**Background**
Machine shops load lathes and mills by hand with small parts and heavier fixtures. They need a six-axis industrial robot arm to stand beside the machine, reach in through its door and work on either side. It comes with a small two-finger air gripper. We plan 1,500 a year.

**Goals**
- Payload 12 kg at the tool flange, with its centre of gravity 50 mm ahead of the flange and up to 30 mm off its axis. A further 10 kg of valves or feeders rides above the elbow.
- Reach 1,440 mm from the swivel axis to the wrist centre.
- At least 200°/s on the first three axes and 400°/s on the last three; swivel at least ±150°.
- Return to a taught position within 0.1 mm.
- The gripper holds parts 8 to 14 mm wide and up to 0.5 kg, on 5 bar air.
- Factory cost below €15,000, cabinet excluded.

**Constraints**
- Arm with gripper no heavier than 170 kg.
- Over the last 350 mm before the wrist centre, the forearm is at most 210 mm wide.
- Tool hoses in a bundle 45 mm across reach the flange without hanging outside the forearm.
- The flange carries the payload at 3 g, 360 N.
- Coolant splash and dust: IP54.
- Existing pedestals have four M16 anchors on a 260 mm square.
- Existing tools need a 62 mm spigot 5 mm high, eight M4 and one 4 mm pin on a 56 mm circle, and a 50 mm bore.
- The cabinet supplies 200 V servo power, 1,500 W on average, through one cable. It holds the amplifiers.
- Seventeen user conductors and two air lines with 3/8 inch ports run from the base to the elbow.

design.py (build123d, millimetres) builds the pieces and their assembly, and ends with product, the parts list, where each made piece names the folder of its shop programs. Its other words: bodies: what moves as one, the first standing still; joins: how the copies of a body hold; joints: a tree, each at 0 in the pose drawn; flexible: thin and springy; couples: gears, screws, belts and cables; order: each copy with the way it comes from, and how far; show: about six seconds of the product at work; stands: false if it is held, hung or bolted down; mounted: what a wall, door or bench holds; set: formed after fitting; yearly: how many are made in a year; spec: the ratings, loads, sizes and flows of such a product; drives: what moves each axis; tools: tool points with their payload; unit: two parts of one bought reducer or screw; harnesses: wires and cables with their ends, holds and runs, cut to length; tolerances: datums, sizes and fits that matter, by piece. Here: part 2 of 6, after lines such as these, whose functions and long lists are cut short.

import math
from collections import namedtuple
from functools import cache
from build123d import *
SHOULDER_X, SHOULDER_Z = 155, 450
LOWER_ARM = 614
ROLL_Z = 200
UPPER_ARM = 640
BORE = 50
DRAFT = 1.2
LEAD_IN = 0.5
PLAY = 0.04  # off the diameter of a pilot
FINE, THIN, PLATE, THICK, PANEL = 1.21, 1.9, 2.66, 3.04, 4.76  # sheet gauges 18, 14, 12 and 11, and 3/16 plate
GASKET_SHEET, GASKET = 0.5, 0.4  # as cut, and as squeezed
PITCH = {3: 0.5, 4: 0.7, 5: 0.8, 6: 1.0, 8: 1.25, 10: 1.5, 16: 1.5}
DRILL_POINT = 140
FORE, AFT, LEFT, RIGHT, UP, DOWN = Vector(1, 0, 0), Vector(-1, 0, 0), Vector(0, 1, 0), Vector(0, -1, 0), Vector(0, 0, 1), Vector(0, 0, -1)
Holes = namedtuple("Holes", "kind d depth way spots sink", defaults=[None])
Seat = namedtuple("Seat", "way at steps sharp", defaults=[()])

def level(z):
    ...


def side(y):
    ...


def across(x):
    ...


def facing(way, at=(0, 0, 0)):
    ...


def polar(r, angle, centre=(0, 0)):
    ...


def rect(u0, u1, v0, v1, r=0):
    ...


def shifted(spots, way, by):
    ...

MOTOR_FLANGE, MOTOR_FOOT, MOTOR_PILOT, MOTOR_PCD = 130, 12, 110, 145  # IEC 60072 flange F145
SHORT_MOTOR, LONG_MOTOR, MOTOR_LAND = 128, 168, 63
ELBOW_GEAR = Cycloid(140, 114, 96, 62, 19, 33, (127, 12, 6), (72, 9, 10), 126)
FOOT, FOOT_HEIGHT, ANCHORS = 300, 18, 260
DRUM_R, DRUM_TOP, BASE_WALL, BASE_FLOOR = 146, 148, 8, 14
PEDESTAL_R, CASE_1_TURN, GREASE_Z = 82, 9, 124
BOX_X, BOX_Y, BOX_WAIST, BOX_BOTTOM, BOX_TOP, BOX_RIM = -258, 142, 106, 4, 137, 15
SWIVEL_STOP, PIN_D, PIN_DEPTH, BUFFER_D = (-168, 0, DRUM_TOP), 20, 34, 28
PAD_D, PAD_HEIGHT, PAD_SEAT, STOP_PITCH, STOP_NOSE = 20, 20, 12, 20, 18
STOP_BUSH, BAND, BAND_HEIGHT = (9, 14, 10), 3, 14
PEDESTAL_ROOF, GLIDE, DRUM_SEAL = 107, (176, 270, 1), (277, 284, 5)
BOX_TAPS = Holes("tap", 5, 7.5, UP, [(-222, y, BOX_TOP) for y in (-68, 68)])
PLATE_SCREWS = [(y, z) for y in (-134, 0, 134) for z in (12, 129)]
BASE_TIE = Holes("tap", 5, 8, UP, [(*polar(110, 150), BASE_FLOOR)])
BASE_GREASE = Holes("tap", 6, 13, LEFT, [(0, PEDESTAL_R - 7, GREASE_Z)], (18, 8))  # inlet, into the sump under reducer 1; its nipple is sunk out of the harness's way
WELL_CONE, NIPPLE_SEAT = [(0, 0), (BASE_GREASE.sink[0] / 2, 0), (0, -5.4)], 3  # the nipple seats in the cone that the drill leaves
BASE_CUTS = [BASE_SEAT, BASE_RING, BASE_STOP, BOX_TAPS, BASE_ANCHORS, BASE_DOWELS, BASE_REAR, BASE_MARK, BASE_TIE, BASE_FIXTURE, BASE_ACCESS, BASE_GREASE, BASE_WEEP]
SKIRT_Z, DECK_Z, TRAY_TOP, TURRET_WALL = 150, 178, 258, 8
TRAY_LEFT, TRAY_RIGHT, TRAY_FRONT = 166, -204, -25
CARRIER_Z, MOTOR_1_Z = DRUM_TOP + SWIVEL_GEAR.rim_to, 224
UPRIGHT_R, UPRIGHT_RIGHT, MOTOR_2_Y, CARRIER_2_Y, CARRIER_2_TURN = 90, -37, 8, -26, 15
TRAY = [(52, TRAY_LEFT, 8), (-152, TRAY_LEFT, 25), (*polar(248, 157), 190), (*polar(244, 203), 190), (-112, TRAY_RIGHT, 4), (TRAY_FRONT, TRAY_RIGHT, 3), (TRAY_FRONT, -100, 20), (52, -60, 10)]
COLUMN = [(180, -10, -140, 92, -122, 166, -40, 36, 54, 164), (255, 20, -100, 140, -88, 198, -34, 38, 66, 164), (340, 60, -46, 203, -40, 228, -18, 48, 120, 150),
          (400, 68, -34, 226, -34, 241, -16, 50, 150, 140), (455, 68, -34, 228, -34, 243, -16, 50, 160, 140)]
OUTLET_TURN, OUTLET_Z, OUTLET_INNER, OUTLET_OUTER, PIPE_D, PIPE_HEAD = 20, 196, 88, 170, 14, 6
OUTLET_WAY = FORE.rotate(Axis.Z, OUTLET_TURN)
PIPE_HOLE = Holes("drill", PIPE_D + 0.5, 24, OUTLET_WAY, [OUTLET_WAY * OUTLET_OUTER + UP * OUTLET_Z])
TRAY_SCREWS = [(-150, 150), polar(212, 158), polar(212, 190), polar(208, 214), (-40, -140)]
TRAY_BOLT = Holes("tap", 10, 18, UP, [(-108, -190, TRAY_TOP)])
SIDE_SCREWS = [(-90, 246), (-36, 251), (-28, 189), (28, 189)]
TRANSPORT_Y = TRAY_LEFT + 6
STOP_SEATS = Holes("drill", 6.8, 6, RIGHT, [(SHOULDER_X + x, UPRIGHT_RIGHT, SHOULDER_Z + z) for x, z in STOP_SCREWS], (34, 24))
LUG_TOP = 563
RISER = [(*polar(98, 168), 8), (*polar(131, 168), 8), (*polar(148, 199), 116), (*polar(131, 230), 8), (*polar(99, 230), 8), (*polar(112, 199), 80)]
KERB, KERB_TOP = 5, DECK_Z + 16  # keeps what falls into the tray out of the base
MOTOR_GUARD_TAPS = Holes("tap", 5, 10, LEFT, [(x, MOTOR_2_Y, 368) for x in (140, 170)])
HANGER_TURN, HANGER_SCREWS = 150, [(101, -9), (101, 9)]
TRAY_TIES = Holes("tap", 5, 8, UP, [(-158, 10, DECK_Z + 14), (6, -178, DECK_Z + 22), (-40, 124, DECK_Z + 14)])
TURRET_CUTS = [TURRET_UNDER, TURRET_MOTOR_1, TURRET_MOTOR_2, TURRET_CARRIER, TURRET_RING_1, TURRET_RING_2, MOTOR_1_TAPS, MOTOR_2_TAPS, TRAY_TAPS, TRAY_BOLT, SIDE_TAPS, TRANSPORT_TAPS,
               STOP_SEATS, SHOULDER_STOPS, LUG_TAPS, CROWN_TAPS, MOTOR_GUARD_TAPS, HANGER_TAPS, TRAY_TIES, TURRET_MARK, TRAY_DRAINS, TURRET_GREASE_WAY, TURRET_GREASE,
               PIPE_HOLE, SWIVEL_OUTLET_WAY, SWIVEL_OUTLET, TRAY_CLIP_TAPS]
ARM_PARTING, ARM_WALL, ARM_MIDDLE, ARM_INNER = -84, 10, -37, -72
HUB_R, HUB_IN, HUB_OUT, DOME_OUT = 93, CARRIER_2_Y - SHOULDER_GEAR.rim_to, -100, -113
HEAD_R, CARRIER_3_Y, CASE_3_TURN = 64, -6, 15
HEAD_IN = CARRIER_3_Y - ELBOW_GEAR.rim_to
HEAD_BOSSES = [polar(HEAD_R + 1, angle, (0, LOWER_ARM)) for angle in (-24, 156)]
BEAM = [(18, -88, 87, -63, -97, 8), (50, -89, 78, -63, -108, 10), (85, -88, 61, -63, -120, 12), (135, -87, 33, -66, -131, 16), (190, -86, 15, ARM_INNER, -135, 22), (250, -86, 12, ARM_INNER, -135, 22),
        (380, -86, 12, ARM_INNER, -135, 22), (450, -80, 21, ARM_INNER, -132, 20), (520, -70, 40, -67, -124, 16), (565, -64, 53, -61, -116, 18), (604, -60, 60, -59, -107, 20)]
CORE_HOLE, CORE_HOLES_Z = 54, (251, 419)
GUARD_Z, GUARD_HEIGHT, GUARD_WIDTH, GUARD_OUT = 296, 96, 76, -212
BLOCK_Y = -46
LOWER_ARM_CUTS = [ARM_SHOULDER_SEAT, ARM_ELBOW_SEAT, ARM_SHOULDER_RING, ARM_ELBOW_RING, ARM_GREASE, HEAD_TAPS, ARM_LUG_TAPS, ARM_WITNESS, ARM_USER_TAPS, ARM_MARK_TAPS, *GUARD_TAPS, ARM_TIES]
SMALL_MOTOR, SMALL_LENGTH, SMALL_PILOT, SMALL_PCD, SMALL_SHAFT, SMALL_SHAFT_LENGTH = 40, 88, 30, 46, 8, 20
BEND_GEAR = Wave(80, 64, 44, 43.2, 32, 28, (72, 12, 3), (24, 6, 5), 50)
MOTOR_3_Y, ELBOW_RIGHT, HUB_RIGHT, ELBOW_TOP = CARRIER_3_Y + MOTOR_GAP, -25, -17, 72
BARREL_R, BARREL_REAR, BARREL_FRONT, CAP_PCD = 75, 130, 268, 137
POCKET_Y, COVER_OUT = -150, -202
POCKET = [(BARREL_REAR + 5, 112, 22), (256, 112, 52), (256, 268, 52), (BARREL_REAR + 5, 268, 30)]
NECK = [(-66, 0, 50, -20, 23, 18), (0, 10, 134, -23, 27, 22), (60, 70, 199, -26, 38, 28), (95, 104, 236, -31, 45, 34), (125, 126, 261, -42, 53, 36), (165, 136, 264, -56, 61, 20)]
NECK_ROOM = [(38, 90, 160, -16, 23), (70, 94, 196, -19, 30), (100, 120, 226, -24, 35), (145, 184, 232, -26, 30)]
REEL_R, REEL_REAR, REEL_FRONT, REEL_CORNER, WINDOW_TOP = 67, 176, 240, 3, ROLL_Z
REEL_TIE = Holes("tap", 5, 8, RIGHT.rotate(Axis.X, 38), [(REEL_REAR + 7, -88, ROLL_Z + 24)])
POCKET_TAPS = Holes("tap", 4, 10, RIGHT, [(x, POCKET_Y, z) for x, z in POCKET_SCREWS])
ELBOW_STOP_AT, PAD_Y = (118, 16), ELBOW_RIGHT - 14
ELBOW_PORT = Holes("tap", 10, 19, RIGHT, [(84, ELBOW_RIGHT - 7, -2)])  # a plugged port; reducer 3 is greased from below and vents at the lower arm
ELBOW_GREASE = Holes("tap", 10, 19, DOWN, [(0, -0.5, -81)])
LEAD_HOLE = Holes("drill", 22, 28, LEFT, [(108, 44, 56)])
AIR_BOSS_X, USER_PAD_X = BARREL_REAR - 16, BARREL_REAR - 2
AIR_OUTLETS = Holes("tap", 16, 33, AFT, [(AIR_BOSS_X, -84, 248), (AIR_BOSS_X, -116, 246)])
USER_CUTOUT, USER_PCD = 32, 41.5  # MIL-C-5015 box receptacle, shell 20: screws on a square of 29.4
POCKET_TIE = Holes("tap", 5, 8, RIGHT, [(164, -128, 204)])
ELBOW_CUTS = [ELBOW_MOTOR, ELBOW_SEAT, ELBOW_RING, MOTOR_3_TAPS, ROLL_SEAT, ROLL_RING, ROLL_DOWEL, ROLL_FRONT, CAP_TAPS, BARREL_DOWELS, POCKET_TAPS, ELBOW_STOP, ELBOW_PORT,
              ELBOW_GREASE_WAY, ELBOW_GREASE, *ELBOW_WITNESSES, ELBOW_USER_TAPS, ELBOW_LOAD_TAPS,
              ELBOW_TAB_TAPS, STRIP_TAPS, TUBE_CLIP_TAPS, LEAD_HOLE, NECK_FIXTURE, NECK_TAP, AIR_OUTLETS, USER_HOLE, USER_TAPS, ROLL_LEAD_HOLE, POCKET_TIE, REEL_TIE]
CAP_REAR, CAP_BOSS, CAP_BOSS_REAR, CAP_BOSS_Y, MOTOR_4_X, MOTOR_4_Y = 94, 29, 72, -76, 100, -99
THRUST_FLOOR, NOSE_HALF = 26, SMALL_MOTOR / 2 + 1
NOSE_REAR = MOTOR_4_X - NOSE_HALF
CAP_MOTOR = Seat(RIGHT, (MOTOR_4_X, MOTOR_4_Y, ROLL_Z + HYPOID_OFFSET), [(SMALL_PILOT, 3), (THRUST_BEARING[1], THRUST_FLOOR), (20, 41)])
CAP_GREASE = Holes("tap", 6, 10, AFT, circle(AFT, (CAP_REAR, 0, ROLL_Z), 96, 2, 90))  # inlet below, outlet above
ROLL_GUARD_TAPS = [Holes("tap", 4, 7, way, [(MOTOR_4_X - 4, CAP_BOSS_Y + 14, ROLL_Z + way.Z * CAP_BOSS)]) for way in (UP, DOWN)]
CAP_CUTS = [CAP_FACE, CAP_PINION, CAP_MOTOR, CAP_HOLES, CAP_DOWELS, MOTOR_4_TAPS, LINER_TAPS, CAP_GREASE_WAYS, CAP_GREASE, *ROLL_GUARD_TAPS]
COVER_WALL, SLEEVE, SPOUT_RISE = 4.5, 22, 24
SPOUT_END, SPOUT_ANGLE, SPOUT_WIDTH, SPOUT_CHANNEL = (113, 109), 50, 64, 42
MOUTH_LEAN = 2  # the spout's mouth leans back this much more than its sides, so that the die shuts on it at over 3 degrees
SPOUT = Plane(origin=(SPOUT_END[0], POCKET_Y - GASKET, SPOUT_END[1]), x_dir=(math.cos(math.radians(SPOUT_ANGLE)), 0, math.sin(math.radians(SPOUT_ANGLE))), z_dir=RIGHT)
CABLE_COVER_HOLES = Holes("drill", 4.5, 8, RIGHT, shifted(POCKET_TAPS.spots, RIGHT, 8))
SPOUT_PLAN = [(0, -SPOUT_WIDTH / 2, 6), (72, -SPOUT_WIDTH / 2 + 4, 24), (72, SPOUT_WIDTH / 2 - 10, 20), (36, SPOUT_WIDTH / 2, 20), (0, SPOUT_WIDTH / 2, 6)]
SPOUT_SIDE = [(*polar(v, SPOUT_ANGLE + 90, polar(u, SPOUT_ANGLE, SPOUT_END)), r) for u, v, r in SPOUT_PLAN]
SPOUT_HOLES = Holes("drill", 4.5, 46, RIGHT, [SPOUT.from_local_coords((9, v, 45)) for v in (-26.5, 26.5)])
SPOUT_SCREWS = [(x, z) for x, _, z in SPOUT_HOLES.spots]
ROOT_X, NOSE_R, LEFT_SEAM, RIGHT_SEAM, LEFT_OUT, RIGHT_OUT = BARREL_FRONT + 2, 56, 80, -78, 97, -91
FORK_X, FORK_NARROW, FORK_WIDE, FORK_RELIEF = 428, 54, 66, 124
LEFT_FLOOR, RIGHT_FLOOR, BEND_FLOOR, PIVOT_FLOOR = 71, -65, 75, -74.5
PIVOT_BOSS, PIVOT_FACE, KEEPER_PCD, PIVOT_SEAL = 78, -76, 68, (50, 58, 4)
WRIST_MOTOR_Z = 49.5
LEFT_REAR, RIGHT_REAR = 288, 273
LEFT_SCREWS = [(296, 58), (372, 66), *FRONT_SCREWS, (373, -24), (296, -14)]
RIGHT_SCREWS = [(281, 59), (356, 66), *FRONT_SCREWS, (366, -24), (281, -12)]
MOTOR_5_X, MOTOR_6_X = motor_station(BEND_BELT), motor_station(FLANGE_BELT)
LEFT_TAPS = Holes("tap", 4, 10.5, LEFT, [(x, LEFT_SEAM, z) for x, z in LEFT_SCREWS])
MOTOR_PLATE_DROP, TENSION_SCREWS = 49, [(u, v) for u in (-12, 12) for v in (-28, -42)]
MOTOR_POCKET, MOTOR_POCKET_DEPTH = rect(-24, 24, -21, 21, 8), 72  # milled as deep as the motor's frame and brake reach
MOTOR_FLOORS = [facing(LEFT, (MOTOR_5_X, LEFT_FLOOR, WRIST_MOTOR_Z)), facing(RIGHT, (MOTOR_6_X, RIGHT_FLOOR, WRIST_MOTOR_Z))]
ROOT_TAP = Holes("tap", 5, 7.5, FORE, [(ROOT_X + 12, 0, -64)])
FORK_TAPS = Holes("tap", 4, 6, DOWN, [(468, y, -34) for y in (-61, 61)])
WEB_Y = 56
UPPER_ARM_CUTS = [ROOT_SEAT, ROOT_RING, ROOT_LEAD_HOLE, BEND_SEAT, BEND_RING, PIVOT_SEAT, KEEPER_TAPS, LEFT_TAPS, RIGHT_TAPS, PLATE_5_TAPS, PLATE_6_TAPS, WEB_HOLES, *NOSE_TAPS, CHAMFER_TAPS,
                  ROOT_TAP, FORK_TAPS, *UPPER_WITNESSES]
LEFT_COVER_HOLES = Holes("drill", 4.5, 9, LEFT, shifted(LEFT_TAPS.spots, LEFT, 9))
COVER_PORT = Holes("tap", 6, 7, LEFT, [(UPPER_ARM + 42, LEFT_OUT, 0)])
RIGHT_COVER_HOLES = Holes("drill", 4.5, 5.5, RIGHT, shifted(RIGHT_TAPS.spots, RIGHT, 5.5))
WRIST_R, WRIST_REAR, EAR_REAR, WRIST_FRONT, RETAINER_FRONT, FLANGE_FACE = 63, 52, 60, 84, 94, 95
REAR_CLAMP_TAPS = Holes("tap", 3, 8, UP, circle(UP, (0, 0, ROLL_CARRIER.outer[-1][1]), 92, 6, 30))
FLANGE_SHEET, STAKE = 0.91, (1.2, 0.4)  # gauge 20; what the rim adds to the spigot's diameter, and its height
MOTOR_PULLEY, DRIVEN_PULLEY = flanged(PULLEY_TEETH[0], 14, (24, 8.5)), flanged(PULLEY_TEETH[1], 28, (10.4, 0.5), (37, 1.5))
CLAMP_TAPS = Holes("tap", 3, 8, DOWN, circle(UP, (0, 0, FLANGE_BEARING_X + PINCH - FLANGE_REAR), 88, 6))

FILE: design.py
# ---------------------------------------------------------------- stop blocks
STOP_BLOCK, REAR_STOP = (rect(-(STOP_PITCH + PAD_D) / 2 - nose, (STOP_PITCH + PAD_D) / 2, -PAD_D / 2, PAD_D / 2, PAD_D / 2) for nose in (0, STOP_NOSE))
STOP_HOLES = Holes("drill", 9, PAD_SEAT + 1, UP, [(i * STOP_PITCH / 2, 0, PAD_SEAT) for i in (-1, 1)], (14, 9))
STOP_BUSH_SEATS = [Seat(DOWN, (x, y, 0), [(STOP_BUSH[1] + PLAY, STOP_BUSH[2] / 2 + 0.3)]) for x, y, _ in STOP_HOLES.spots]

# ---------------------------------------------------------------- gripper
GRIPPER_BODY, GRIPPER_RAIL, JAW_OFFSET, JAW_STROKE = (26, 42, 45), 52, 13, 5
FINGER_WIDTH = 24
FINGER = [(17, 53), (28, 53), (28, 92, 2), (22, 102), (8, 102), (8, 93.4), (8.8, 91, 3.2), (8, 88.6), (8, 79), (17, 79, 5.2)]
FINGER_HOLES = Holes("drill", 3.4, 8, LEFT, [(0, 24, z) for z in (57, 65)], (6, 5))

# ---------------------------------------------------------------- sheet pieces
# The underside lies on the plane. A hole is (u, v, diameter) or a list of corners; taps are (u, v, thread).
Sheet = namedtuple("Sheet", "thickness plane corners holes folds taps", defaults=[(), ()])
# A flange on the left of the edge from start to end, drawn with u along that edge; its inner radius is one thickness.
Fold = namedtuple("Fold", "start end angle corners holes folds", defaults=[(), ()])


def slot(u, v, length, d):
    return rect(u - length / 2, u + length / 2, v - d / 2, v + d / 2, d / 2)


def bridge(u, v, angle=0):
    """Two slots for a cable tie."""
    return [[(*polar(b, angle + 90, polar(a, angle, (u, v))), r) for a, b, r in rect(i - 1.25, i + 1.25, -3, 3, 1)] for i in (-4, 4)]


SIDE_BRIDGE, GUARD_BRIDGE = (40, 236), (-16, 0)
PLATE_X = BOX_X - GASKET - PANEL
MAIN_SOCKET, USER_SOCKET, AIR_A, AIR_B, EARTH, PORT = (73, 68), (0, 58), (2, 100), (-113, 76), (-116, 112), (-69, 30)
MAIN_SCREWS = [(MAIN_SOCKET[0] + u, MAIN_SOCKET[1] + v) for u in (-31, 31) for v in (-36, 36)]
USER_SCREWS = [polar(USER_PCD / 2, angle, USER_SOCKET) for angle in (45, 135, 225, 315)]
SUB_SCREWS, PORT_SCREWS = [(-35, 95), (-122, 96), (-35, 24), (-122, 36)], [(PORT[0] + u, PORT[1]) for u in (-22, 22)]
BOARD_AT, BOARD_SIZE, BOARD_HOLES, BOARD_RISE = (-60, 90), (74, 58), [(-32, 7), (-32, 24), (32, -24), (32, 24)], 25
LUG = 0.8  # thickness of the earth wire's ring terminal
# The sub-plate is the battery's hatch: the pack comes out with it, and both battery plugs face the opening
HATCH = [(-42, 19, 4), (-42, 89, 4), (-126, 89, 12), (-126, 62, 6), (-115, 54, 6), (-115, 19, 4)]
BATTERY_AT, BATTERY_SCREWS, BATTERY_RISE, SUB_RISE = (-78.5, 42), (-32, 32), 10, GASKET + PLATE
STANDOFFS, BATTERY_STANDOFFS = [(BOARD_AT[0] + u, BOARD_AT[1] + v) for u, v in BOARD_HOLES], [(BATTERY_AT[0] + u, BATTERY_AT[1]) for u in BATTERY_SCREWS]
CONNECTOR_PLATE = Sheet(PANEL, across(PLATE_X), rect(-BOX_Y, BOX_Y, BOX_BOTTOM, BOX_TOP, 3),
                        [*((*s, 5.5) for s in PLATE_SCREWS), rect(MAIN_SOCKET[0] - 24, MAIN_SOCKET[0] + 24, MAIN_SOCKET[1] - 31, MAIN_SOCKET[1] + 31, 3), (*USER_SOCKET, USER_CUTOUT), (*AIR_A, 16.5),
                         HATCH, *((*s, 4.2) for s in STANDOFFS)],
                        taps=[*((*s, 4) for s in MAIN_SCREWS + SUB_SCREWS), *((*s, 3) for s in USER_SCREWS), (*EARTH, 6)])
SUB_PLATE = Sheet(PLATE, across(PLATE_X - SUB_RISE), [(-140, 101, 4), (-29, 101, 4), (-29, 5, 4), (-127, 5, 2), (-127, 20, 4), (-140, 20, 2)],
                  [*((*s, 4.5) for s in SUB_SCREWS), (*AIR_B, 16.5), (*PORT, 14), *((*s, 4.2) for s in BATTERY_STANDOFFS)], taps=[(*s, 4) for s in PORT_SCREWS])
HATCH_GASKET = Sheet(GASKET_SHEET, Plane.XY, SUB_PLATE.corners, [HATCH, *((*s, 4.5) for s in SUB_SCREWS)])
GLIDE_RING = Sheet(GLIDE[2], Plane.XY, slot(0, 0, GLIDE[1], GLIDE[1]), [(0, 0, GLIDE[0]), (*BASE_TIE.spots[0][:2], 5.5)])  # the harness rolls on it
# Where the two bundles rise through the turret's floor: radius, angle, and the length and width of the opening.
RISER_WAYS = [(122, 188, 22, 14), (112, 213, 38, 25)]
# Its slit lips, which close round the sleeves, are left open
RISER_SEAL = Sheet(3, Plane.XY, [(*polar(94, 165.5), 10), (*polar(135, 166), 10), (*polar(153, 199), 120), (*polar(135, 232), 10), (*polar(95, 232.5), 10), (*polar(107, 199), 76)],
                   [[(*polar(u, angle + 90, polar(radius + v, angle)), r) for u, v, r in slot(0, 0, length, width)] for radius, angle, length, width in RISER_WAYS])
PORT_COVER = [(-29, -9, 5), (-13, -20, 8), (13, -20, 8), (29, -9, 5), (29, 9, 5), (13, 20, 8), (-13, 20, 8), (-29, 9, 5)]
PORT_THICKNESS, PORT_SEAT = 8, 5
PORT_CUTS = [Holes("drill", 4.5, 6, UP, [(u - PORT[0], 0, PORT_SEAT) for u, _ in PORT_SCREWS], (8, 4)), Holes("tap", 5, 10, UP, [(0, 10, PORT_THICKNESS)])]
UPSTAND_X = -82
TRAY_COVER = Sheet(PLATE, level(TRAY_TOP), [(UPSTAND_X - 4, TRAY_LEFT, 3), *TRAY[1:6], (TRAY_FRONT, -92, 4), (-60, -84, 8), (UPSTAND_X - 4, -58, 8), (UPSTAND_X - 4, 44), (UPSTAND_X, 44), (UPSTAND_X, 140),
                                           (UPSTAND_X - 4, 140)],
                   [*((*s, 5.5) for s in TRAY_SCREWS), (*TRAY_BOLT.spots[0][:2], 11)],
                   [Fold((UPSTAND_X, 140), (UPSTAND_X, 44), 90, rect(0, 96, 0, 30), folds=[Fold((0, 30), (96, 30), 100, [(0, 0), (96, 0), (96, 16), (88, 40, 4), (8, 40, 4), (0, 16)])])],
                   [(x, y, 5) for x, y in ((-72, -112), (-92, -126), (-120, -92), (-134, -108))])
SIDE_PLATE = Sheet(THIN, side(TRAY_RIGHT), [(-112, TRAY_TOP + PLATE, 2), (-112, 244, 4), (-34, DECK_Z + 1, 10), (48, DECK_Z + 1, 4), (56, 284, 8), (26, 290, 12), (-10, TRAY_TOP + PLATE + 4, 60)],
                   [*((*s, 5.5) for s in SIDE_SCREWS), *bridge(*SIDE_BRIDGE, -45)])
GUARD_WEB, GUARD_LEG = GUARD_WIDTH / 2 - THIN, -GUARD_OUT - 2 * THIN - 136
GUARD_SIDE = dict(angle=90, corners=[(0, 0), (60, 0), (60, 14), (78, 40, 10), (78, GUARD_LEG, 3), (-18, GUARD_LEG, 3), (-18, 40, 10), (0, 14)], holes=[(30 + dz, GUARD_LEG - 7, 5.5) for dz in (-24, 24)])
HARNESS_GUARD = Sheet(THIN, facing(LEFT, (ARM_MIDDLE, GUARD_OUT, GUARD_Z)), rect(-GUARD_WEB, GUARD_WEB, -30, 30), [(u, v, 4.5) for u in (-24, 24) for v in (-21, 21)] + bridge(*GUARD_BRIDGE),
                      [Fold((GUARD_WEB, 30), (GUARD_WEB, -30), **GUARD_SIDE), Fold((-GUARD_WEB, -30), (-GUARD_WEB, 30), **GUARD_SIDE)])
GUARD_FOLD = (134, 336), polar(36, 120, (134, 336))
LEAD_GUARD = Sheet(PLATE, side(MOTOR_2_Y + PLATE), [GUARD_FOLD[1], (124, 377, 3), (180, 377, 4), (180, 358, 4), (146, 342, 4), GUARD_FOLD[0]], [(x, z, 5.5) for x, _, z in MOTOR_GUARD_TAPS.spots],
                   [Fold(*GUARD_FOLD, -90, [(0, 0), (36, 0), (36, 88, 8), (128, 94, 4), (128, 110, 4), (0, 110, 4)])])
ROLL_WEB = CAP_BOSS - THIN
ROLL_GUARD_X, ROLL_GUARD_FROM, ROLL_GUARD_TO = NOSE_REAR - 2, CAP_BOSS_Y - 1, MOTOR_4_Y - SMALL_LENGTH - 1
ROLL_GUARD_LENGTH = ROLL_GUARD_FROM - ROLL_GUARD_TO
ROLL_GUARD_HOLE = (ROLL_GUARD_FROM - ROLL_GUARD_TAPS[0].spots[0][1], ROLL_GUARD_TAPS[0].spots[0][0] - ROLL_GUARD_X - THIN, 4.5)
ROLL_GUARD_LEG = [(ROLL_GUARD_LENGTH, 0), (0, 0), (0, 10, 2), (-21, 10, 3), (-21, 25, 3), (6, 33, 6), (ROLL_GUARD_LENGTH, 33, 5)]
ROLL_GUARD = Sheet(THIN, across(ROLL_GUARD_X - THIN), rect(ROLL_GUARD_TO, ROLL_GUARD_FROM, ROLL_Z - ROLL_WEB, ROLL_Z + ROLL_WEB), [],
                   [Fold((ROLL_GUARD_TO, ROLL_Z + ROLL_WEB), (ROLL_GUARD_FROM, ROLL_Z + ROLL_WEB), 90,
                         *([(ROLL_GUARD_LENGTH - u, *rest) for u, *rest in spots] for spots in (ROLL_GUARD_LEG, [ROLL_GUARD_HOLE]))),
                    Fold((ROLL_GUARD_FROM, ROLL_Z - ROLL_WEB), (ROLL_GUARD_TO, ROLL_Z - ROLL_WEB), 90, ROLL_GUARD_LEG, [ROLL_GUARD_HOLE])])
MOTOR_PULLEY_FLANGE, DRIVEN_PULLEY_FLANGE = (Sheet(FLANGE_SHEET, Plane.XY, slot(0, 0, d, d), [(0, 0, spigot + 0.05)])
                                             for (d, _), _, (spigot, _), _ in (MOTOR_PULLEY.outer[-4:], DRIVEN_PULLEY.outer[-4:]))  # their rims are not flared
ZERO_MARK = Sheet(FINE, Plane.XY, [(-11, -6, 2), (12, -6), (12, 6), (-11, 6, 2)], [(-6, 0, 4.5), (6, 0, 4.5)], [Fold((12, 6), (12, -6), 90, [(0, 0), (12, 0), (12, 5, 1), (0, 5, 1)])])
TUBE_HANGER = Sheet(THIN, Plane.XY, [(-6, -5, 2), (22, -5), (22, 5), (-6, 5, 2)], [(0, 0, 4.5)], [Fold((22, 5), (22, -5), -90, [(0, 0), (10, 0), (10, 5, 1), (19, 5, 1), (19, 13, 2), (0, 13, 2)])])
BORE_CLIP = Sheet(FINE, Plane.XY, [(-5, -5, 2), (4.5, -5), (4.5, 5), (-5, 5, 2)], [(0, 0, 3.4)],
                  [Fold((4.5, 5), (4.5, -5), 90, [(0, 0), (10, 0), (10, 12, 0.6), (12, 12, 1), (12, 16, 1), (-2, 16, 1), (-2, 12, 1), (0, 12, 0.6)])])
HANGER_FOLD = 120  # the harness is tied to the inner side of its finger
HANGER = Sheet(THICK, Plane.XY, [(92, -16, 5), (HANGER_FOLD, -16), (HANGER_FOLD, 16), (92, 16, 5)], [(*s, 5.5) for s in HANGER_SCREWS],
               [Fold((HANGER_FOLD, 16), (HANGER_FOLD, -16), 90, [(0, 0), (32, 0), (32, 18, 3), (-20, 18, 3), (-20, 8, 3), (0, 8, 3)])])
MOTOR_PLATE = Sheet(THICK, Plane.XY, rect(-21, 21, -MOTOR_PLATE_DROP, 20.5, 4), [(0, 0, SMALL_PILOT + 0.2), *((*polar(SMALL_PCD / 2, a), 4.5) for a in (135, 315)),
                    *(slot(*s, 9, 4.5) for s in TENSION_SCREWS)])
REAR_CLAMP = Sheet(THICK, Plane.XY, slot(0, 0, 99, 99), [(0, 0, 79), *((s.X, s.Y, 3.4) for s in REAR_CLAMP_TAPS.spots)])
BEARING_CLAMP = Sheet(THICK, Plane.XY, rect(-52, 52, -52, 52, 52), [(0, 0, 74), *((s.X, s.Y, 3.4) for s in CLAMP_TAPS.spots)])
SPOUT_BAR = Sheet(PANEL, side(POCKET_Y + PANEL), [SPOUT_SIDE[0], (153.5, 110, 1.5), (145.5, 113, 20), (138.5, 119, 3), (126, 119, 3), (126, 166, 1.5), *SPOUT_SIDE[3:]], [],
                  taps=[(*s, 4) for s in SPOUT_SCREWS])  # closes the spout up to the housing


# ================================================================ sketches and features
def outline(corners):
    """A face through corners (u, v) or (u, v, radius)."""
    spots, arcs = [Vector(c[0], c[1]) for c in corners], []
    for k, corner in enumerate(corners):
        p = spots[k]
        if len(corner) < 3 or not corner[2]:
            arcs.append((p,))
            continue
        a, b = (spots[k - 1] - p).normalized(), (spots[(k + 1) % len(spots)] - p).normalized()
        half = math.acos(a.dot(b)) / 2
        run = corner[2] / math.tan(half)
        arcs.append((p + a * run, p + (a + b).normalized() * (corner[2] / math.sin(half) - corner[2]), p + b * run))
    edges = []
    for arc, following in zip(arcs, arcs[1:] + arcs[:1]):
        if len(arc) == 3:
            edges.append(Edge.make_three_point_arc(*arc))
        if (following[0] - arc[-1]).length > 1e-6:
            edges.append(Edge.make_line(arc[-1], following[0]))
    return Face(Wire(edges))


def grown(corners, by):
    """The same corners with every side moved outward."""
    spots, out = [Vector(c[0], c[1]) for c in corners], []
    hand = math.copysign(1, sum(a.cross(b).Z for a, b in zip(spots, spots[1:] + spots[:1])))
    for k, corner in enumerate(corners):
        a, b = (spots[k] - spots[k - 1]).normalized(), (spots[(k + 1) % len(spots)] - spots[k]).normalized()
        p = spots[k] + (a + b).cross(UP) * (hand * by / (1 + a.dot(b)))
        radius = corner[2] if len(corner) > 2 else 0
        out.append((p.X, p.Y, radius and max(radius + by * math.copysign(1, hand * a.cross(b).Z), 1)))
    return out


def lean(height, draft=DRAFT):
    return abs(height) * math.tan(math.radians(draft))


def block(plane, corners, start, end, draft=0, edge=0, back_edge=0, far=None):
    """An outline drawn from start to end along the plane's normal, with draft away from the plane and rounded rims. A drafted one may end in the outline `far`."""
    heights = [start, 0, end] if draft and start * end < 0 else [start, end]
    if draft:
        solid = Solid.make_loft([(plane.offset(h) * outline(grown(far if far and h == end else corners, -lean(h, draft)))).outer_wire() for h in heights], ruled=True)
    else:
        solid = Solid.extrude(plane.offset(start) * outline(corners), plane.z_dir * (end - start))
    for height, radius in ((end, edge), (start, back_edge)):
        if radius:
            solid = solid.fillet(radius, [e for e in solid.edges() if all(abs(plane.to_local_coords(e @ t).Z - height) < 1e-3 for t in (0, 0.5, 1))])
    return solid


def spun(profile, way=UP, at=(0, 0, 0)):
    """A profile of (radius, height) or (radius, height, fillet) revolved about `way`."""
    return facing(way, at) * Solid.revolve(Plane.XZ * outline(profile), 360, Axis.Z)


def rod(d, start, end, way=UP, at=(0, 0, 0)):
    return Solid.make_cylinder(d / 2, abs(end - start), facing(way, at).offset(min(start, end)))


def boss(d, height, way, at, edge=1.5):
    """A drafted boss whose top lies at `at`."""
    return spun([(0, 0), (d / 2, 0, edge), (d / 2 + lean(height, 2), -height), (0, -height)], way, at)


def smooth(rows, count):
    """Rows at even heights, on curves that pass through the given ones without overshoot."""
    rates = [[(v - u) / (b[0] - a[0]) for u, v in zip(a, b)] for a, b in zip(rows, rows[1:])]
    slopes = [rates[0], *([2 * p * q / (p + q) if p * q > 0 else 0 for p, q in zip(a, b)] for a, b in zip(rates, rates[1:])), rates[-1]]
    out = []
    for i in range(count):
        z = rows[0][0] + (rows[-1][0] - rows[0][0]) * i / (count - 1)
        k = max(j for j in range(len(rows) - 1) if rows[j][0] <= z)
        h = rows[k + 1][0] - rows[k][0]
        t = (z - rows[k][0]) / h
        out.append([(1 + 2 * t) * (1 - t) ** 2 * a + t * (1 - t) ** 2 * h * p + t * t * (3 - 2 * t) * b + t * t * (t - 1) * h * q for a, b, p, q in zip(rows[k], rows[k + 1], slopes[k], slopes[k + 1])])
    return out


def flowing(rows, section, count=12):
    """A smooth loft through level sections."""
    return Solid.make_loft([(level(row[0]) * outline(section(*row[1:]))).outer_wire() for row in smooth(rows, count)])


def drilled(holes):
    """Diameter and full depth of the drill that goes first."""
    if holes.kind == "tap":
        return round(holes.d - PITCH[holes.d] + 0.01, 1), holes.depth + 2 * PITCH[holes.d]
    if holes.kind == "ream":
        return round(holes.d - (0.2 if holes.d < 13 else 0.5), 1), holes.depth + 1
    return holes.d, holes.depth


def point_length(d):
    return d / 2 / math.tan(math.radians(DRILL_POINT / 2))


def cutters(feature):
    """What a seat or a set of holes takes away."""
    if isinstance(feature, Seat):
        profile, top = [(0, 0)], 0
        for d, depth in feature.steps:
            profile += [(d / 2, -top)] if d in feature.sharp else [(d / 2 + LEAD_IN, -top), (d / 2, -top - LEAD_IN)]
            profile.append((d / 2, -depth))
            top = depth
        profile[0:1] = [(0, 0.2), (profile[1][0], 0.2)]
        return [spun(profile + [(0, -top)], feature.way, feature.at)]
    d, depth = drilled(feature)
    mouth = [(0, feature.sink[1]), (feature.sink[0] / 2, feature.sink[1]), (feature.sink[0] / 2, 0), (feature.d / 2, 0)] if feature.sink else [(0, 1.5), (feature.d / 2, 1.5)]
    finish = [] if feature.kind == "drill" else [(feature.d / 2, -feature.depth), (d / 2, -feature.depth)]
    return [spun(mouth + finish + [(d / 2, -depth), (0, -depth - point_length(d))], feature.way, spot) for spot in feature.spots]

def blend(builder, radius):
    """Rounds the inside corners that the last feature made."""
    def hollow(edge):
        first, *others = (face.normal_at(edge @ 0.5) for face in builder.faces() if any(edge.is_same(e) for e in face.edges()))
        return any(first.get_angle(other) > 12 and builder.part.is_inside(edge @ 0.5 + (first - other).normalized() * 0.1) for other in others)

    new = {edge @ 0.5 for edge in builder.edges(Select.NEW)}
    fillet([edge for edge in builder.edges() if edge @ 0.5 in new and hollow(edge)], radius)


def recesses(holes, corners, d, height):
    """Cast pockets for the screw heads over a set of holes, open toward the nearest edge of the cover."""
    rim, r = (side(holes.spots[0].Y) * outline(corners)).outer_wire(), d / 2
    notch = [(-r, -r, r - 0.1), (12, -r - 0.5), (12, r + 0.5), (-r, r, r - 0.1)]
    return [block(Plane(spot, rim.closest_points(spot)[0] - spot, holes.way), notch, 0, height, -2) for spot in holes.spots]


def machine(*features):
    for feature in features:
        add(cutters(feature), mode=Mode.SUBTRACT, clean=False)


# ================================================================ castings
@cache
def base_outside():
    with BuildPart() as base:
        add(block(level(0), rect(-FOOT / 2, FOOT / 2, -FOOT / 2, FOOT / 2, 18), 0, FOOT_HEIGHT, DRAFT, 2))
        add(spun([(0, 0), (DRUM_R + lean(DRUM_TOP), 0), (DRUM_R, DRUM_TOP), (0, DRUM_TOP)]))
        blend(base, 6)
        half = [(BOX_X, BOX_Y, 0), (-184, BOX_Y, 14), (-160, BOX_WAIST, 18), (-60, BOX_WAIST, 0)]
        add(block(level(0), half + [(x, -y, r) for x, y, r in reversed(half)], BOX_BOTTOM, BOX_TOP))
        add(block(level(DRUM_TOP), slot(SWIVEL_STOP[0] + 20, 0, 80, 40), -14, 0))  # backs the stop pin
        add(block(level(BOX_TOP), rect(-214, -196, 96, 134, 4), -2, 26, edge=3))  # carries the zero mark
        blend(base, 3)
        add([block(level(BOX_TOP), rect(BOX_X + 2, BOX_X + 16, y - 16, y + 16, 3), -2, 1.5, edge=1) for _, y, _ in BOX_TAPS.spots])
        add([Rot(0, 0, angle) * block(level(0), rect(FOOT / 2 - 12, FOOT / 2 + 3, -30, 30, 2), 0, FOOT_HEIGHT - 1, DRAFT, 1) for angle in (-90, 0, 90)])  # pads for setting the base against stops
    return base.part


@cache
def base_room():
    with BuildPart() as room:  # the harness rolls round the pedestal in here
        inner = DRUM_R - BASE_WALL
        add(spun([(PEDESTAL_R, DRUM_TOP + 10), (PEDESTAL_R, BASE_FLOOR, 5), (inner + lean(DRUM_TOP), BASE_FLOOR, 5), (inner, DRUM_TOP + 10)]))
        half = [(BOX_X + 14, BOX_Y - BASE_WALL, 4), (-188, BOX_Y - BASE_WALL, 8), (-164, BOX_WAIST - BASE_WALL, 22), (-92, BOX_WAIST - BASE_WALL, 0)]
        add(block(level(0), half + [(x, -y, r) for x, y, r in reversed(half)], BASE_FLOOR, BOX_TOP - 11))
        add(block(across(BOX_X), rect(BOX_RIM - BOX_Y, BOX_Y - BOX_RIM, BOX_BOTTOM + BOX_RIM, BOX_TOP - BOX_RIM, 6), -10, 20))
        add(boss(52, 24, DOWN, Vector(SWIVEL_STOP) + DOWN * (PIN_DEPTH + 10), 4), mode=Mode.SUBTRACT)  # under the stop pin
    return room.part


@cache
def base_casting():
    with BuildPart() as base:
        add(base_outside())
        add(base_room(), mode=Mode.SUBTRACT)
        add(spun([(0, -10), (72, -10), (66, PEDESTAL_ROOF, 14), (0, PEDESTAL_ROOF)]), mode=Mode.SUBTRACT)  # hollow pedestal
    return base.part


def make_base():
    with BuildPart() as base:
        add(base_casting())
        add(spun(rect(DRUM_R - 2 * BASE_WALL, DRUM_SEAL[1] / 2, DRUM_TOP - DRUM_SEAL[2], DRUM_TOP)), mode=Mode.SUBTRACT)
        add(spun(WELL_CONE, BASE_GREASE.way, BASE_GREASE.spots[0]), mode=Mode.SUBTRACT)
        machine(*BASE_CUTS)
    return base.part


def column_section(rear, rear_y, corner_x, corner_y, front, right, left, left_x, left_y):
    return [(rear, rear_y, 14), (corner_x, corner_y, 18), (front, right, 18), (front, left, 56), (left_x, left_y, 20), (rear, left_y, 4)]


def hollow_section(rear, rear_y, corner_x, corner_y, front, right, left, left_x, left_y):
    wall = grown(column_section(rear, rear_y, corner_x, corner_y, front, right, left, left_x, left_y), -11)
    return [(-30, 4, 4), (wall[3][0], 4, 4), wall[3], wall[4], (-30, wall[4][1], 4)]


@cache
def turret_column():
    with BuildPart() as column:
        add(flowing(COLUMN, column_section))
        add(flowing([(COLUMN[0][0] - 4, *COLUMN[0][1:]), *COLUMN[1:-1], (COLUMN[-1][0] + 4, *COLUMN[-1][1:])], hollow_section), mode=Mode.SUBTRACT)
        add(block(across(0), [(180, 244), (84, 348, 60), (0, 440), (0, 470), (180, 470)], -40, 260), mode=Mode.SUBTRACT)  # the front wall falls to the left
        add(block(side(0), [(92, 196, 10), (150, 196, 10), (206, 352, 14), (92, 352, 14)], -10, 24, edge=8), mode=Mode.SUBTRACT)  # recess for the motor leads
    return column.part


@cache
def tray_room():
    with BuildPart() as room:
        inside = [(70, TRAY_LEFT - 14, 4), *grown(TRAY, -TURRET_WALL)[1:7], (10, -72, 4), (70, -72, 4)]
        add(block(level(0), [(51, TRAY_LEFT - TURRET_WALL, 4), *inside[1:], (70, 124, 4)], DECK_Z + TURRET_WALL, TRAY_TOP + 10))
        add(tray_slope(TURRET_WALL), mode=Mode.SUBTRACT)
        add([rod(16, DECK_Z, TRAY_TOP + 10, UP, (x, y, 0)) for x, y in TRAY_SCREWS], mode=Mode.SUBTRACT)
        add(rod(26, -60, 10, UP, TRAY_BOLT.spots[0]), mode=Mode.SUBTRACT)
    return room.part


def tray_slope(rise=0):
    """Under the tray's right rear corner the floor rises, to clear the connector box."""
    return block(Plane(origin=(0, 0, rise), x_dir=(*polar(1, 224), 0), z_dir=(*polar(1, 134), 0)), [(153, DECK_Z - 10), (300, DECK_Z - 10), (300, 290), (262, 290)], -200, 200)


@cache
def turret_casting():
    shoulder = (SHOULDER_X, 0, SHOULDER_Z)
    with BuildPart() as turret:
        add(block(level(0), TRAY, DECK_Z, TRAY_TOP))
        add(tray_slope(), mode=Mode.SUBTRACT)
        add(spun([(0, SKIRT_Z), (DRUM_R, SKIRT_Z), (DRUM_R + 1, DECK_Z - 8, 4), (164, DECK_Z - 4, 3), (164, DECK_Z + TURRET_WALL, 3), (0, DECK_Z + TURRET_WALL)]))
        add(turret_column())
        add(block(level(DECK_Z), rect(52, 104, -128, -84, 8), 2, 36, 8, 4))  # lifting pad
        blend(turret, 6)
        add(block(level(0), rect(-56, 42, TRAY_RIGHT, -120, 6), DECK_Z, DECK_Z + 22))  # shelf under the harness exit
        add(tray_room(), mode=Mode.SUBTRACT)
        add(block(across(TRAY_FRONT), rect(TRAY_RIGHT - 10, -150, DECK_Z + 22, TRAY_TOP - 14, 4), -30, 4), mode=Mode.SUBTRACT)
        add(block(side(-96), [(-22, DECK_Z + 2), (74, DECK_Z + 2), (74, 310, 10), (34, 332, 30), (-22, 298, 30)], -9, 11, edge=6, back_edge=6))  # fends the harness off motor 1
        blend(turret, 3)
        add(block(level(0), rect(-70, 70, -70, 70, 16), DECK_Z, MOTOR_1_Z - 2))
        add(boss(158, 18, UP, (0, 0, CARRIER_Z + 8), 3))  # a collar joins the carrier's seat to the floor
        add(block(level(0), rect(-72, 72, -74, 74, 16), MOTOR_1_Z - 2, 372, edge=14), mode=Mode.SUBTRACT)  # well of motor 1
        add(block(level(MOTOR_1_Z), rect(-MOTOR_LAND, MOTOR_LAND - 6.5, -MOTOR_LAND, MOTOR_LAND, 24.5), -2, 0))
        add(spun([(0, UPRIGHT_RIGHT), (UPRIGHT_R, UPRIGHT_RIGHT, 4), (UPRIGHT_R, MOTOR_2_Y, 3), (0, MOTOR_2_Y)], LEFT, shoulder))
        add(block(level(0), rect(86, 132, -34, -6, 6), 490, LUG_TOP, edge=2))
        blend(turret, 6)
        add(block(side(MOTOR_2_Y), rect(128, 182, 500, 544, 4), 0, 16))  # pad over motor 2
        add([boss(26, 28, RIGHT, spot) for spot in STOP_SEATS.spots])
        add([block(side(TRANSPORT_Y), rect(x - 12, x + 12, DECK_Z + 1, 255, 11), 14, 0, edge=2) for x in (-45, 45)])  # transport pads
        add([block(side(TRAY_LEFT - 1), rect(x - 17, x + 17, DECK_Z + 0.5, TRAY_TOP - 0.5, 15), -4.5, 4.5, 50) for x in (-45, 45)])  # blend the pads into the wall
        add(block(level(0), [(70, 140, 0), (118, 182, 6), (140, 160, 6), (110, 105, 0)], 202, 222, edge=3, back_edge=3))  # dog for an optional limit switch
        add(block(level(0), [(*polar(200, 136), 0), (*polar(255, 144), 8), (*polar(255, 155), 8), (*polar(205, 178), 0)], DECK_Z, DECK_Z + TURRET_WALL))  # carries the zero mark
        add(block(level(0), rect(140, 186, -12, 12, 4), SKIRT_Z + 2, DECK_Z + 4))  # swivel stop lug
        add([boss(22, 10, UP, spot) for spot in TRAY_TIES.spots[::2]])
        add([Rot(0, 0, OUTLET_TURN) * block(level(0), rect(60, OUTLET_INNER, -11, 11, 3), DECK_Z + 2, OUTLET_Z + 10, edge=2), boss(24, 14, OUTLET_WAY, PIPE_HOLE.spots[0])])  # for the grease pipe
        add(spun([(0, SKIRT_Z - 1), (DRUM_R - BASE_WALL, SKIRT_Z - 1), (DRUM_R - BASE_WALL - 1, DECK_Z - 6, 4), (86, DECK_Z - 6), (83, DECK_Z, 2), (70, DECK_Z, 1), (68, CARRIER_Z - 3), (0, CARRIER_Z - 3)]), mode=Mode.SUBTRACT)
        add(block(level(0), grown(RISER, KERB), DECK_Z, KERB_TOP))
        add(block(level(0), RISER, SKIRT_Z + 10, KERB_TOP), mode=Mode.SUBTRACT)  # the harness rises through here
    return turret.part


def make_turret():
    with BuildPart() as turret:
        add(turret_casting())
        machine(*TURRET_CUTS)
    return turret.part


def beam_section(rear, front, inner, outer, r):
    near, far = lean(inner - ARM_PARTING, 3), lean(outer - ARM_PARTING, 3)
    return [(rear, ARM_PARTING), (rear + far, outer, r), (front - far, outer, r), (front, ARM_PARTING), (front - near, inner, 5), (rear + near, inner, 5)]


@cache
def lower_arm_outside():
    with BuildPart() as arm:
        add(flowing(BEAM, beam_section, 22))
        add(block(side(HUB_OUT), [(-70, 5, 6), (68, 5, 6), (52, 64, 60), (-2, 158, 16), (-68, 158, 16)], 40, 0, -8), mode=Mode.SUBTRACT)  # scoop over the shoulder screws
        add(block(side(-92), [(-55, 482, 12), (7, 482, 12), (23, 542, 12), (-47, 542, 12)], 45, 0, -6, 6), mode=Mode.SUBTRACT)  # scoop under the elbow
        add(spun([(0, HUB_IN), (HUB_R, HUB_IN), (HUB_R, ARM_PARTING), (HUB_R - 0.5, HUB_OUT, 2), (68, HUB_OUT, 2), (63, DOME_OUT, 7), (0, DOME_OUT)], LEFT))
        add(spun([(0, HEAD_IN), (HEAD_R - 0.7, HEAD_IN), (HEAD_R, ARM_PARTING), (HEAD_R - 1, DOME_OUT, 20), (0, DOME_OUT)], LEFT, (0, 0, LOWER_ARM)))
        add(block(side(BLOCK_Y), rect(-48, -3, 97, 150, 8), 30, 0, -3, 2))  # stop blocks
        blend(arm, 6)
        add(block(side(BLOCK_Y), rect(-44, 8, 464, 520, 8), 32, 0, -3, 2))
        blend(arm, 6)
        add(block(side(-152), rect(ARM_MIDDLE - GUARD_WIDTH / 2, ARM_MIDDLE + GUARD_WIDTH / 2, GUARD_Z - GUARD_HEIGHT / 2, GUARD_Z + GUARD_HEIGHT / 2, 4), -26, 0))
        add(spun([(0, HEAD_IN), (ELBOW_GEAR.rim / 2, HEAD_IN), (ELBOW_GEAR.rim / 2, -56, 2), (0, -58)], LEFT, (0, 0, LOWER_ARM)))  # flange for reducer 3
        add([spun([(0, -62), (9, -62, 2), (10, ARM_PARTING), (9, -104, 2), (0, -104)], LEFT, (x, 0, z)) for x, z in HEAD_BOSSES])  # fixture bosses
        add([boss(112, 50, RIGHT, (0, HUB_IN - 43, 0), 1.5), boss(20, 8, RIGHT, (0, HUB_IN - 47, 0), 2), boss(90, 50, RIGHT, (0, HEAD_IN - 49, LOWER_ARM), 8)], mode=Mode.SUBTRACT)  # grease rooms
    return arm.part


@cache
def lower_arm_room():
    with BuildPart() as room:
        add(flowing([(178, *BEAM[4][1:]), *BEAM[5:7], (462, *BEAM[7][1:])], lambda rear, front, inner, outer, r: rect(rear + ARM_WALL + 2, front - ARM_WALL - 2, outer + ARM_WALL, inner - ARM_WALL, 9), 8))
        add([rod(CORE_HOLE, ARM_INNER - 20, ARM_INNER + 1, LEFT, (ARM_MIDDLE, 0, z)) for z in CORE_HOLES_Z])
    return room.part


def make_lower_arm():
    with BuildPart() as arm:
        add(lower_arm_outside())
        add(lower_arm_room(), mode=Mode.SUBTRACT)
        machine(*LOWER_ARM_CUTS)
    return arm.part


def neck_section(rear, front, right, left, r):
    return [(rear, right, 16), (front, right, r), (front, left, r), (rear, left, 16)]


@cache
def elbow_outside():
    with BuildPart() as housing:
        add(flowing(NECK, neck_section))
        add(spun(rect(0, BARREL_R, BARREL_REAR - 60, BARREL_FRONT + 40), FORE, (0, 0, ROLL_Z)))
        blend(housing, 14)
        add([spun([(0, BARREL_REAR), (BARREL_R + 3, BARREL_REAR), (BARREL_R + 3, BARREL_REAR - 7), (92, 108), (92, 60), (0, 60)], FORE, (0, 0, ROLL_Z)),
             block(across(BARREL_FRONT), rect(-100, 100, 100, 300), 0, 50)], mode=Mode.SUBTRACT)  # the barrel's end faces
        add(block(side(MOTOR_3_Y - 1), rect(-90, MOTOR_FLANGE / 2 + 3, -90, 90), 0, -30), mode=Mode.SUBTRACT)
        hub = [(-ELBOW_TOP, ELBOW_TOP, 18), (-ELBOW_TOP, -78, 30), (52, -78, 40), (96, -20, 30), (104, ELBOW_TOP, 12)]
        add(block(side(0), hub, -MOTOR_3_Y, -ELBOW_RIGHT, DRAFT, 2, 3))
        add(block(side(POCKET_Y), POCKET, 0, POCKET_Y + 8, -DRAFT))
        add(block(level(0), rect(175, 197, -32, 28, 8), 260, 282, edge=2))  # face for a load of 10 kg
        blend(housing, 6)
        add(block(side(48), rect(142, 170, 22, 82, 8), 36, 0, -3, 3))  # shields the leads of motor 3
        blend(housing, 3)
        add(block(side(BARREL_R + 3), rect(254, 266, 180, 238, 3), 18, 0))  # strip for a zero mark
        add(block(across(-ELBOW_TOP - 2), rect(-14, 4, -48, 48, 6), 8, 0, edge=1))
        add(block(side(MOTOR_3_Y - 4), rect(-68, -14, -93, -60, 8), 0, 14))  # carries the tube clips
        add([boss(20, 8, DOWN, ELBOW_GREASE.spots[0]), boss(34, 24, LEFT, LEAD_HOLE.spots[0])])
        blend(housing, 3)
        add(block(side(PAD_Y), slot(*ELBOW_STOP_AT, STOP_PITCH + 24, 24), -28, 0))
        add(block(side(0), [(24, 40), (24, 69.5), (79, ELBOW_TOP, 70), (113, 102), (126, 80), (100, 40)], -24, 16, edge=9, back_edge=9))  # blends the neck into the hub
        relief = ELBOW_GEAR.rim / 2 + 4
        add(block(side(HUB_RIGHT), [(*polar(relief / math.cos(math.radians(30)), 30), relief - 1), polar(relief, 60), (relief / 2, 110), (-110, 110), (-110, -110), (relief, -110)], 0, 20),
            mode=Mode.SUBTRACT)  # the rim of reducer 3 and its screws turn in here
        add(boss(22, 18, RIGHT, ELBOW_PORT.spots[0]))
        add([boss(25, 28, AFT, spot) for spot in AIR_OUTLETS.spots])
        add(block(across(USER_PAD_X), [(-78, 121, 4), (-78, 165, 4), (-114, 165, 4), (-114, 192, 6), (-148, 192, 6), (-148, 121, 4)], 0, 16))
    return housing.part


@cache
def elbow_room():
    with BuildPart() as room:
        add(block(side(POCKET_Y), grown(POCKET, -6), 10, -105))
        add(rod(2 * BARREL_R - 2, BARREL_REAR, BARREL_FRONT, FORE, (0, 0, ROLL_Z)), mode=Mode.SUBTRACT)
        add([rod(14, -16, 12, RIGHT, spot) for spot in POCKET_TAPS.spots], mode=Mode.SUBTRACT)
        add(rod(16, -70, 0, RIGHT, POCKET_TIE.spots[0]), mode=Mode.SUBTRACT)
        add(block(facing(REEL_TIE.way, REEL_TIE.spots[0]), rect(-9, 9, -22, 9, 3), -20, 0), mode=Mode.SUBTRACT)
        add(block(side(0), [(REEL_REAR + 1, 119, 8), (236, 119, 36), (236, WINDOW_TOP, 8), (REEL_REAR + 1, WINDOW_TOP, 4)], 16, 90))  # window for the wrist's wires and the leads of motor 3
        add(spun([(0, BARREL_REAR - 10), (61, BARREL_REAR - 10), (61, 161), (47, 161), (47, REEL_REAR), (REEL_R, REEL_REAR, REEL_CORNER), (REEL_R, REEL_FRONT, REEL_CORNER), (56, REEL_FRONT), (56, 250),
                  (59, 250), (59, BARREL_FRONT + 10), (0, BARREL_FRONT + 10)], FORE, (0, 0, ROLL_Z)))
        add(flowing(NECK_ROOM, lambda *sides: rect(*sides, 16), 6))
    return room.part


@cache
def elbow_casting():
    with BuildPart() as housing:
        add(elbow_outside())
        add(elbow_room(), mode=Mode.SUBTRACT)
    return housing.part


def make_elbow_housing():
    with BuildPart() as housing:
        add(elbow_casting())
        machine(*ELBOW_CUTS)
    return housing.part


@cache
def gear_cap_casting():
    low, high = ROLL_Z - CAP_BOSS, ROLL_Z + CAP_BOSS
    with BuildPart() as cap:
        add(spun([(0, BARREL_REAR), (BARREL_R, BARREL_REAR), (BARREL_R - 1, 110, 14), (42, CAP_REAR + 3, 3), (40, CAP_REAR), (0, CAP_REAR)], FORE, (0, 0, ROLL_Z)))
        add(block(side(CAP_BOSS_Y), [(BARREL_REAR + 10, low), (BARREL_REAR + 10, high), (CAP_BOSS_REAR, high, 16), (CAP_BOSS_REAR, low, 16)], -40, 0, edge=2, back_edge=6))
        add(block(side(MOTOR_4_Y), rect(NOSE_REAR, BARREL_REAR + 10, CAP_MOTOR.at[2] - NOSE_HALF, CAP_MOTOR.at[2] + NOSE_HALF, 4), -30, 0))  # holds the hypoid pinion's bearings
        split(bisect_by=across(BARREL_REAR), keep=Keep.BOTTOM)
        add([boss(16, 14, AFT, spot, 0) for spot in CAP_GREASE.spots])
    return cap.part


def make_gear_cap():
    with BuildPart() as cap:
        add(gear_cap_casting())
        machine(*CAP_CUTS)
    return cap.part


def cover_dome(wall):
    """The outside of the cable cover, or with a wall the room in it."""
    seam, (rear, low, _), _, (front, high, _), _ = POCKET_Y - GASKET, *POCKET
    crown = [(rear + 3, low + 24, 22), (front - 30, low + 24, 36), (front - 30, high - 20, 36), (rear + 3, high - 20, 22)]
    tiers = [(seam + wall, grown(POCKET, -wall)), (seam - 12, grown(POCKET, -wall - 0.6)), (COVER_OUT + wall, grown(crown, -wall))]
    dome = Solid.make_loft([(side(y) * outline(corners)).outer_wire() for y, corners in tiers], ruled=True)
    return dome.fillet(16 - wall, dome.edges().group_by(Axis.Y)[0])


@cache
def cable_cover_outside():
    with BuildPart() as cover:
        add(cover_dome(0))
        add(block(SPOUT, SPOUT_PLAN, 0, 51, 1, 4, far=[(max(u, MOUTH_LEAN), v, r) for u, v, r in SPOUT_PLAN]))
        blend(cover, 6)
        add(block(SPOUT.offset(44), rect(1.2 + MOUTH_LEAN, 18, 1.2 - SPOUT_WIDTH / 2, SPOUT_WIDTH / 2 - 1.2, 5), 0, 9, 3, 2))  # band over the bush
        add([*recesses(CABLE_COVER_HOLES, POCKET, 8.5, 46), *recesses(SPOUT_HOLES, SPOUT_SIDE, 7.5, 12)], mode=Mode.SUBTRACT)
    return cover.part


@cache
def cable_cover_room():
    with BuildPart() as room:
        add(cover_dome(COVER_WALL))
        add([boss(17, 58, LEFT, spot, 0) for spot in shifted(POCKET_TAPS.spots, LEFT, 4)], mode=Mode.SUBTRACT)
        add(block(SPOUT, [(-10, -SPOUT_CHANNEL / 2 - 1), (66, -SPOUT_CHANNEL / 2 - 1, 20), (66, SPOUT_CHANNEL / 2 - 5, 16), (36, SPOUT_CHANNEL / 2 + 1, 20), (-10, SPOUT_CHANNEL / 2 + 1)], 0, 47, 1))
    return room.part


def make_cable_cover():
    with BuildPart() as cover:
        add(cable_cover_outside())
        add(cable_cover_room(), mode=Mode.SUBTRACT)
        machine(CABLE_COVER_HOLES, SPOUT_HOLES)
    return cover.part


def arm_outline(rear):
    """The upper arm and its covers from the side: arched over axis 4, round about axis 5."""
    nose = [(*polar(NOSE_R / math.cos(math.radians(47)), angle, (UPPER_ARM, 0)), NOSE_R - 0.5) for angle in (-56, 38)]
    return [(rear, 75, 20), (rear, -32, 20), (540, -32, 200), *nose, (452, 75.5, 300)]


def rim_opening(plane, rear, screws, start, end, draft=0):
    """The opening inside the rim of the upper arm, of a side cover or of a gasket."""
    bosses = [spun([(0, start), (6.5, start), (6.5 + lean(2 * end, draft), 2 * end), (0, 2 * end)], plane.z_dir, plane.from_local_coords(spot)) for spot in screws]
    return block(plane, grown(arm_outline(rear), -COVER_WALL), start, end, draft, 4.5 if draft else 0).cut(*bosses)


@cache
def upper_arm_outside():
    with BuildPart() as arm:
        add(block(side(0), grown(arm_outline(RIGHT_REAR), lean(RIGHT_SEAM, 1)), -LEFT_SEAM, -RIGHT_SEAM, 1))
        add(block(level(0), [(ROOT_X - 1, 48), (LEFT_REAR, LEFT_SEAM + 1), (ROOT_X - 1, LEFT_SEAM + 1)], -40, 80), mode=Mode.SUBTRACT)
        add(spun([(0, ROOT_X), (BARREL_R - 1, ROOT_X), (BARREL_R - 2, 286, 14), (54, 308, 50), (28, 372), (0, 372)], FORE))
        add(block(across(ROOT_TAP.spots[0][0]), rect(-9, 9, -90, -55, 6), 0, 40), mode=Mode.SUBTRACT)
        add([boss(12, 4, DOWN, spot, 1) for spot in FORK_TAPS.spots])
    return arm.part


@cache
def fork_room():
    with BuildPart() as room:
        add(block(level(0), [(FORK_X, -FORK_NARROW, 50), (720, -FORK_NARROW), (720, FORK_NARROW), (FORK_X, FORK_NARROW, 50)], -90, 90))
        add(rod(2 * FORK_RELIEF, -FORK_WIDE, FORK_WIDE, LEFT, (UPPER_ARM, 0, 0)))  # the wrist swings in here
        add(block(level(0), [(345, -24, 22), (520, -50, 22), (520, 50, 22), (345, 24, 22)], -90, 22, edge=18))  # the bore opens downward
        add(rod(BORE - 4, ROOT_X - 10, ROOT_X + 19, FORE))
        add(rod(BORE, ROOT_X + 19, FORK_X + 20, FORE))
    return room.part


@cache
def belt_room():
    with BuildPart() as room:
        add(rim_opening(side(RIGHT_SEAM), RIGHT_REAR, RIGHT_SCREWS, 6, RIGHT_SEAM - RIGHT_FLOOR))
        add(rod(2 * FORK_RELIEF + 16, PIVOT_FLOOR, 0, LEFT, (UPPER_ARM, 0, 0)), mode=Mode.SUBTRACT)
        add(rod(PIVOT_BOSS, PIVOT_FACE, 0, LEFT, (UPPER_ARM, 0, 0)), mode=Mode.SUBTRACT)  # carries the pivot bearing
        add(block(side(0), rect(MOTOR_5_X - 22, MOTOR_6_X + 22, WRIST_MOTOR_Z - 20.5, WRIST_MOTOR_Z + 20.5, 3), -LEFT_FLOOR, -RIGHT_FLOOR))
        add(block(side(WEB_Y), rect(MOTOR_5_X + 22, MOTOR_6_X + 30, 20, 80), 0, 6), mode=Mode.SUBTRACT)  # web behind motor 6
        add(boss(14, 8, RIGHT, shifted(LEFT_TAPS.spots, RIGHT, 16)[1]), mode=Mode.SUBTRACT)  # keeps this screw's hole blind
        add(block(side(0), rect(292, 366, -14, 40, 8), 30, -RIGHT_FLOOR))
        add(rim_opening(side(LEFT_SEAM), LEFT_REAR, LEFT_SCREWS, -6, LEFT_SEAM - LEFT_FLOOR))
        add([rod(BEND_GEAR.rim + 8, 0, BEND_FLOOR, LEFT, (UPPER_ARM, 0, 0)), block(side(0), rect(UPPER_ARM, UPPER_ARM + 60, -30, 30), 0, -BEND_FLOOR)], mode=Mode.SUBTRACT)  # carries reducer 5
    return room.part


@cache
def upper_arm_casting():
    with BuildPart() as arm:
        add(upper_arm_outside())
        add(fork_room(), mode=Mode.SUBTRACT)
        add(belt_room(), mode=Mode.SUBTRACT)
    return arm.part


def make_upper_arm():
    with BuildPart() as arm:
        add(upper_arm_casting())
        add([block(floor, MOTOR_POCKET, -MOTOR_POCKET_DEPTH, 16) for floor in MOTOR_FLOORS], mode=Mode.SUBTRACT)
        machine(*UPPER_ARM_CUTS)
    return arm.part


SideCover = namedtuple("SideCover", "rear screws seam out holes")
LEFT_COVER = SideCover(LEFT_REAR, LEFT_SCREWS, LEFT_SEAM + GASKET, LEFT_OUT, LEFT_COVER_HOLES)
RIGHT_COVER = SideCover(RIGHT_REAR, RIGHT_SCREWS, RIGHT_SEAM - GASKET, RIGHT_OUT, RIGHT_COVER_HOLES)


def side_cover_outside(c):
    with BuildPart() as cover:
        add(block(side(c.seam), arm_outline(c.rear), 0, c.seam - c.out, 3, 8))
        add(recesses(c.holes, arm_outline(c.rear), 9, 9), mode=Mode.SUBTRACT)
    return cover.part


def side_cover_room(c):
    return rim_opening(side(c.seam), c.rear, c.screws, 0, c.seam - c.out + math.copysign(COVER_WALL - 0.5, c.out), 3)


def side_cover(c, *more):
    with BuildPart() as cover:
        add(side_cover_outside(c))
        add(side_cover_room(c), mode=Mode.SUBTRACT)
        machine(c.holes, *more)
    return cover.part


def make_left_cover():
    return side_cover(LEFT_COVER, COVER_PORT)


def make_right_cover():
    return side_cover(RIGHT_COVER)


def wrist_head():
    """Round, with four ears for the retainer's screws."""
    corners = []
    for quarter in range(0, 360, 90):
        corners += [(*polar(WRIST_R / math.cos(math.radians(14)), quarter + a), WRIST_R - 8) for a in (-14, 14)]
        corners += [(*polar(WRIST_R + 0.5, quarter + 35), 3), (*polar(74, quarter + 39.5), 5), (*polar(74, quarter + 50.5), 5), (*polar(WRIST_R + 0.5, quarter + 55), 3)]
    return corners
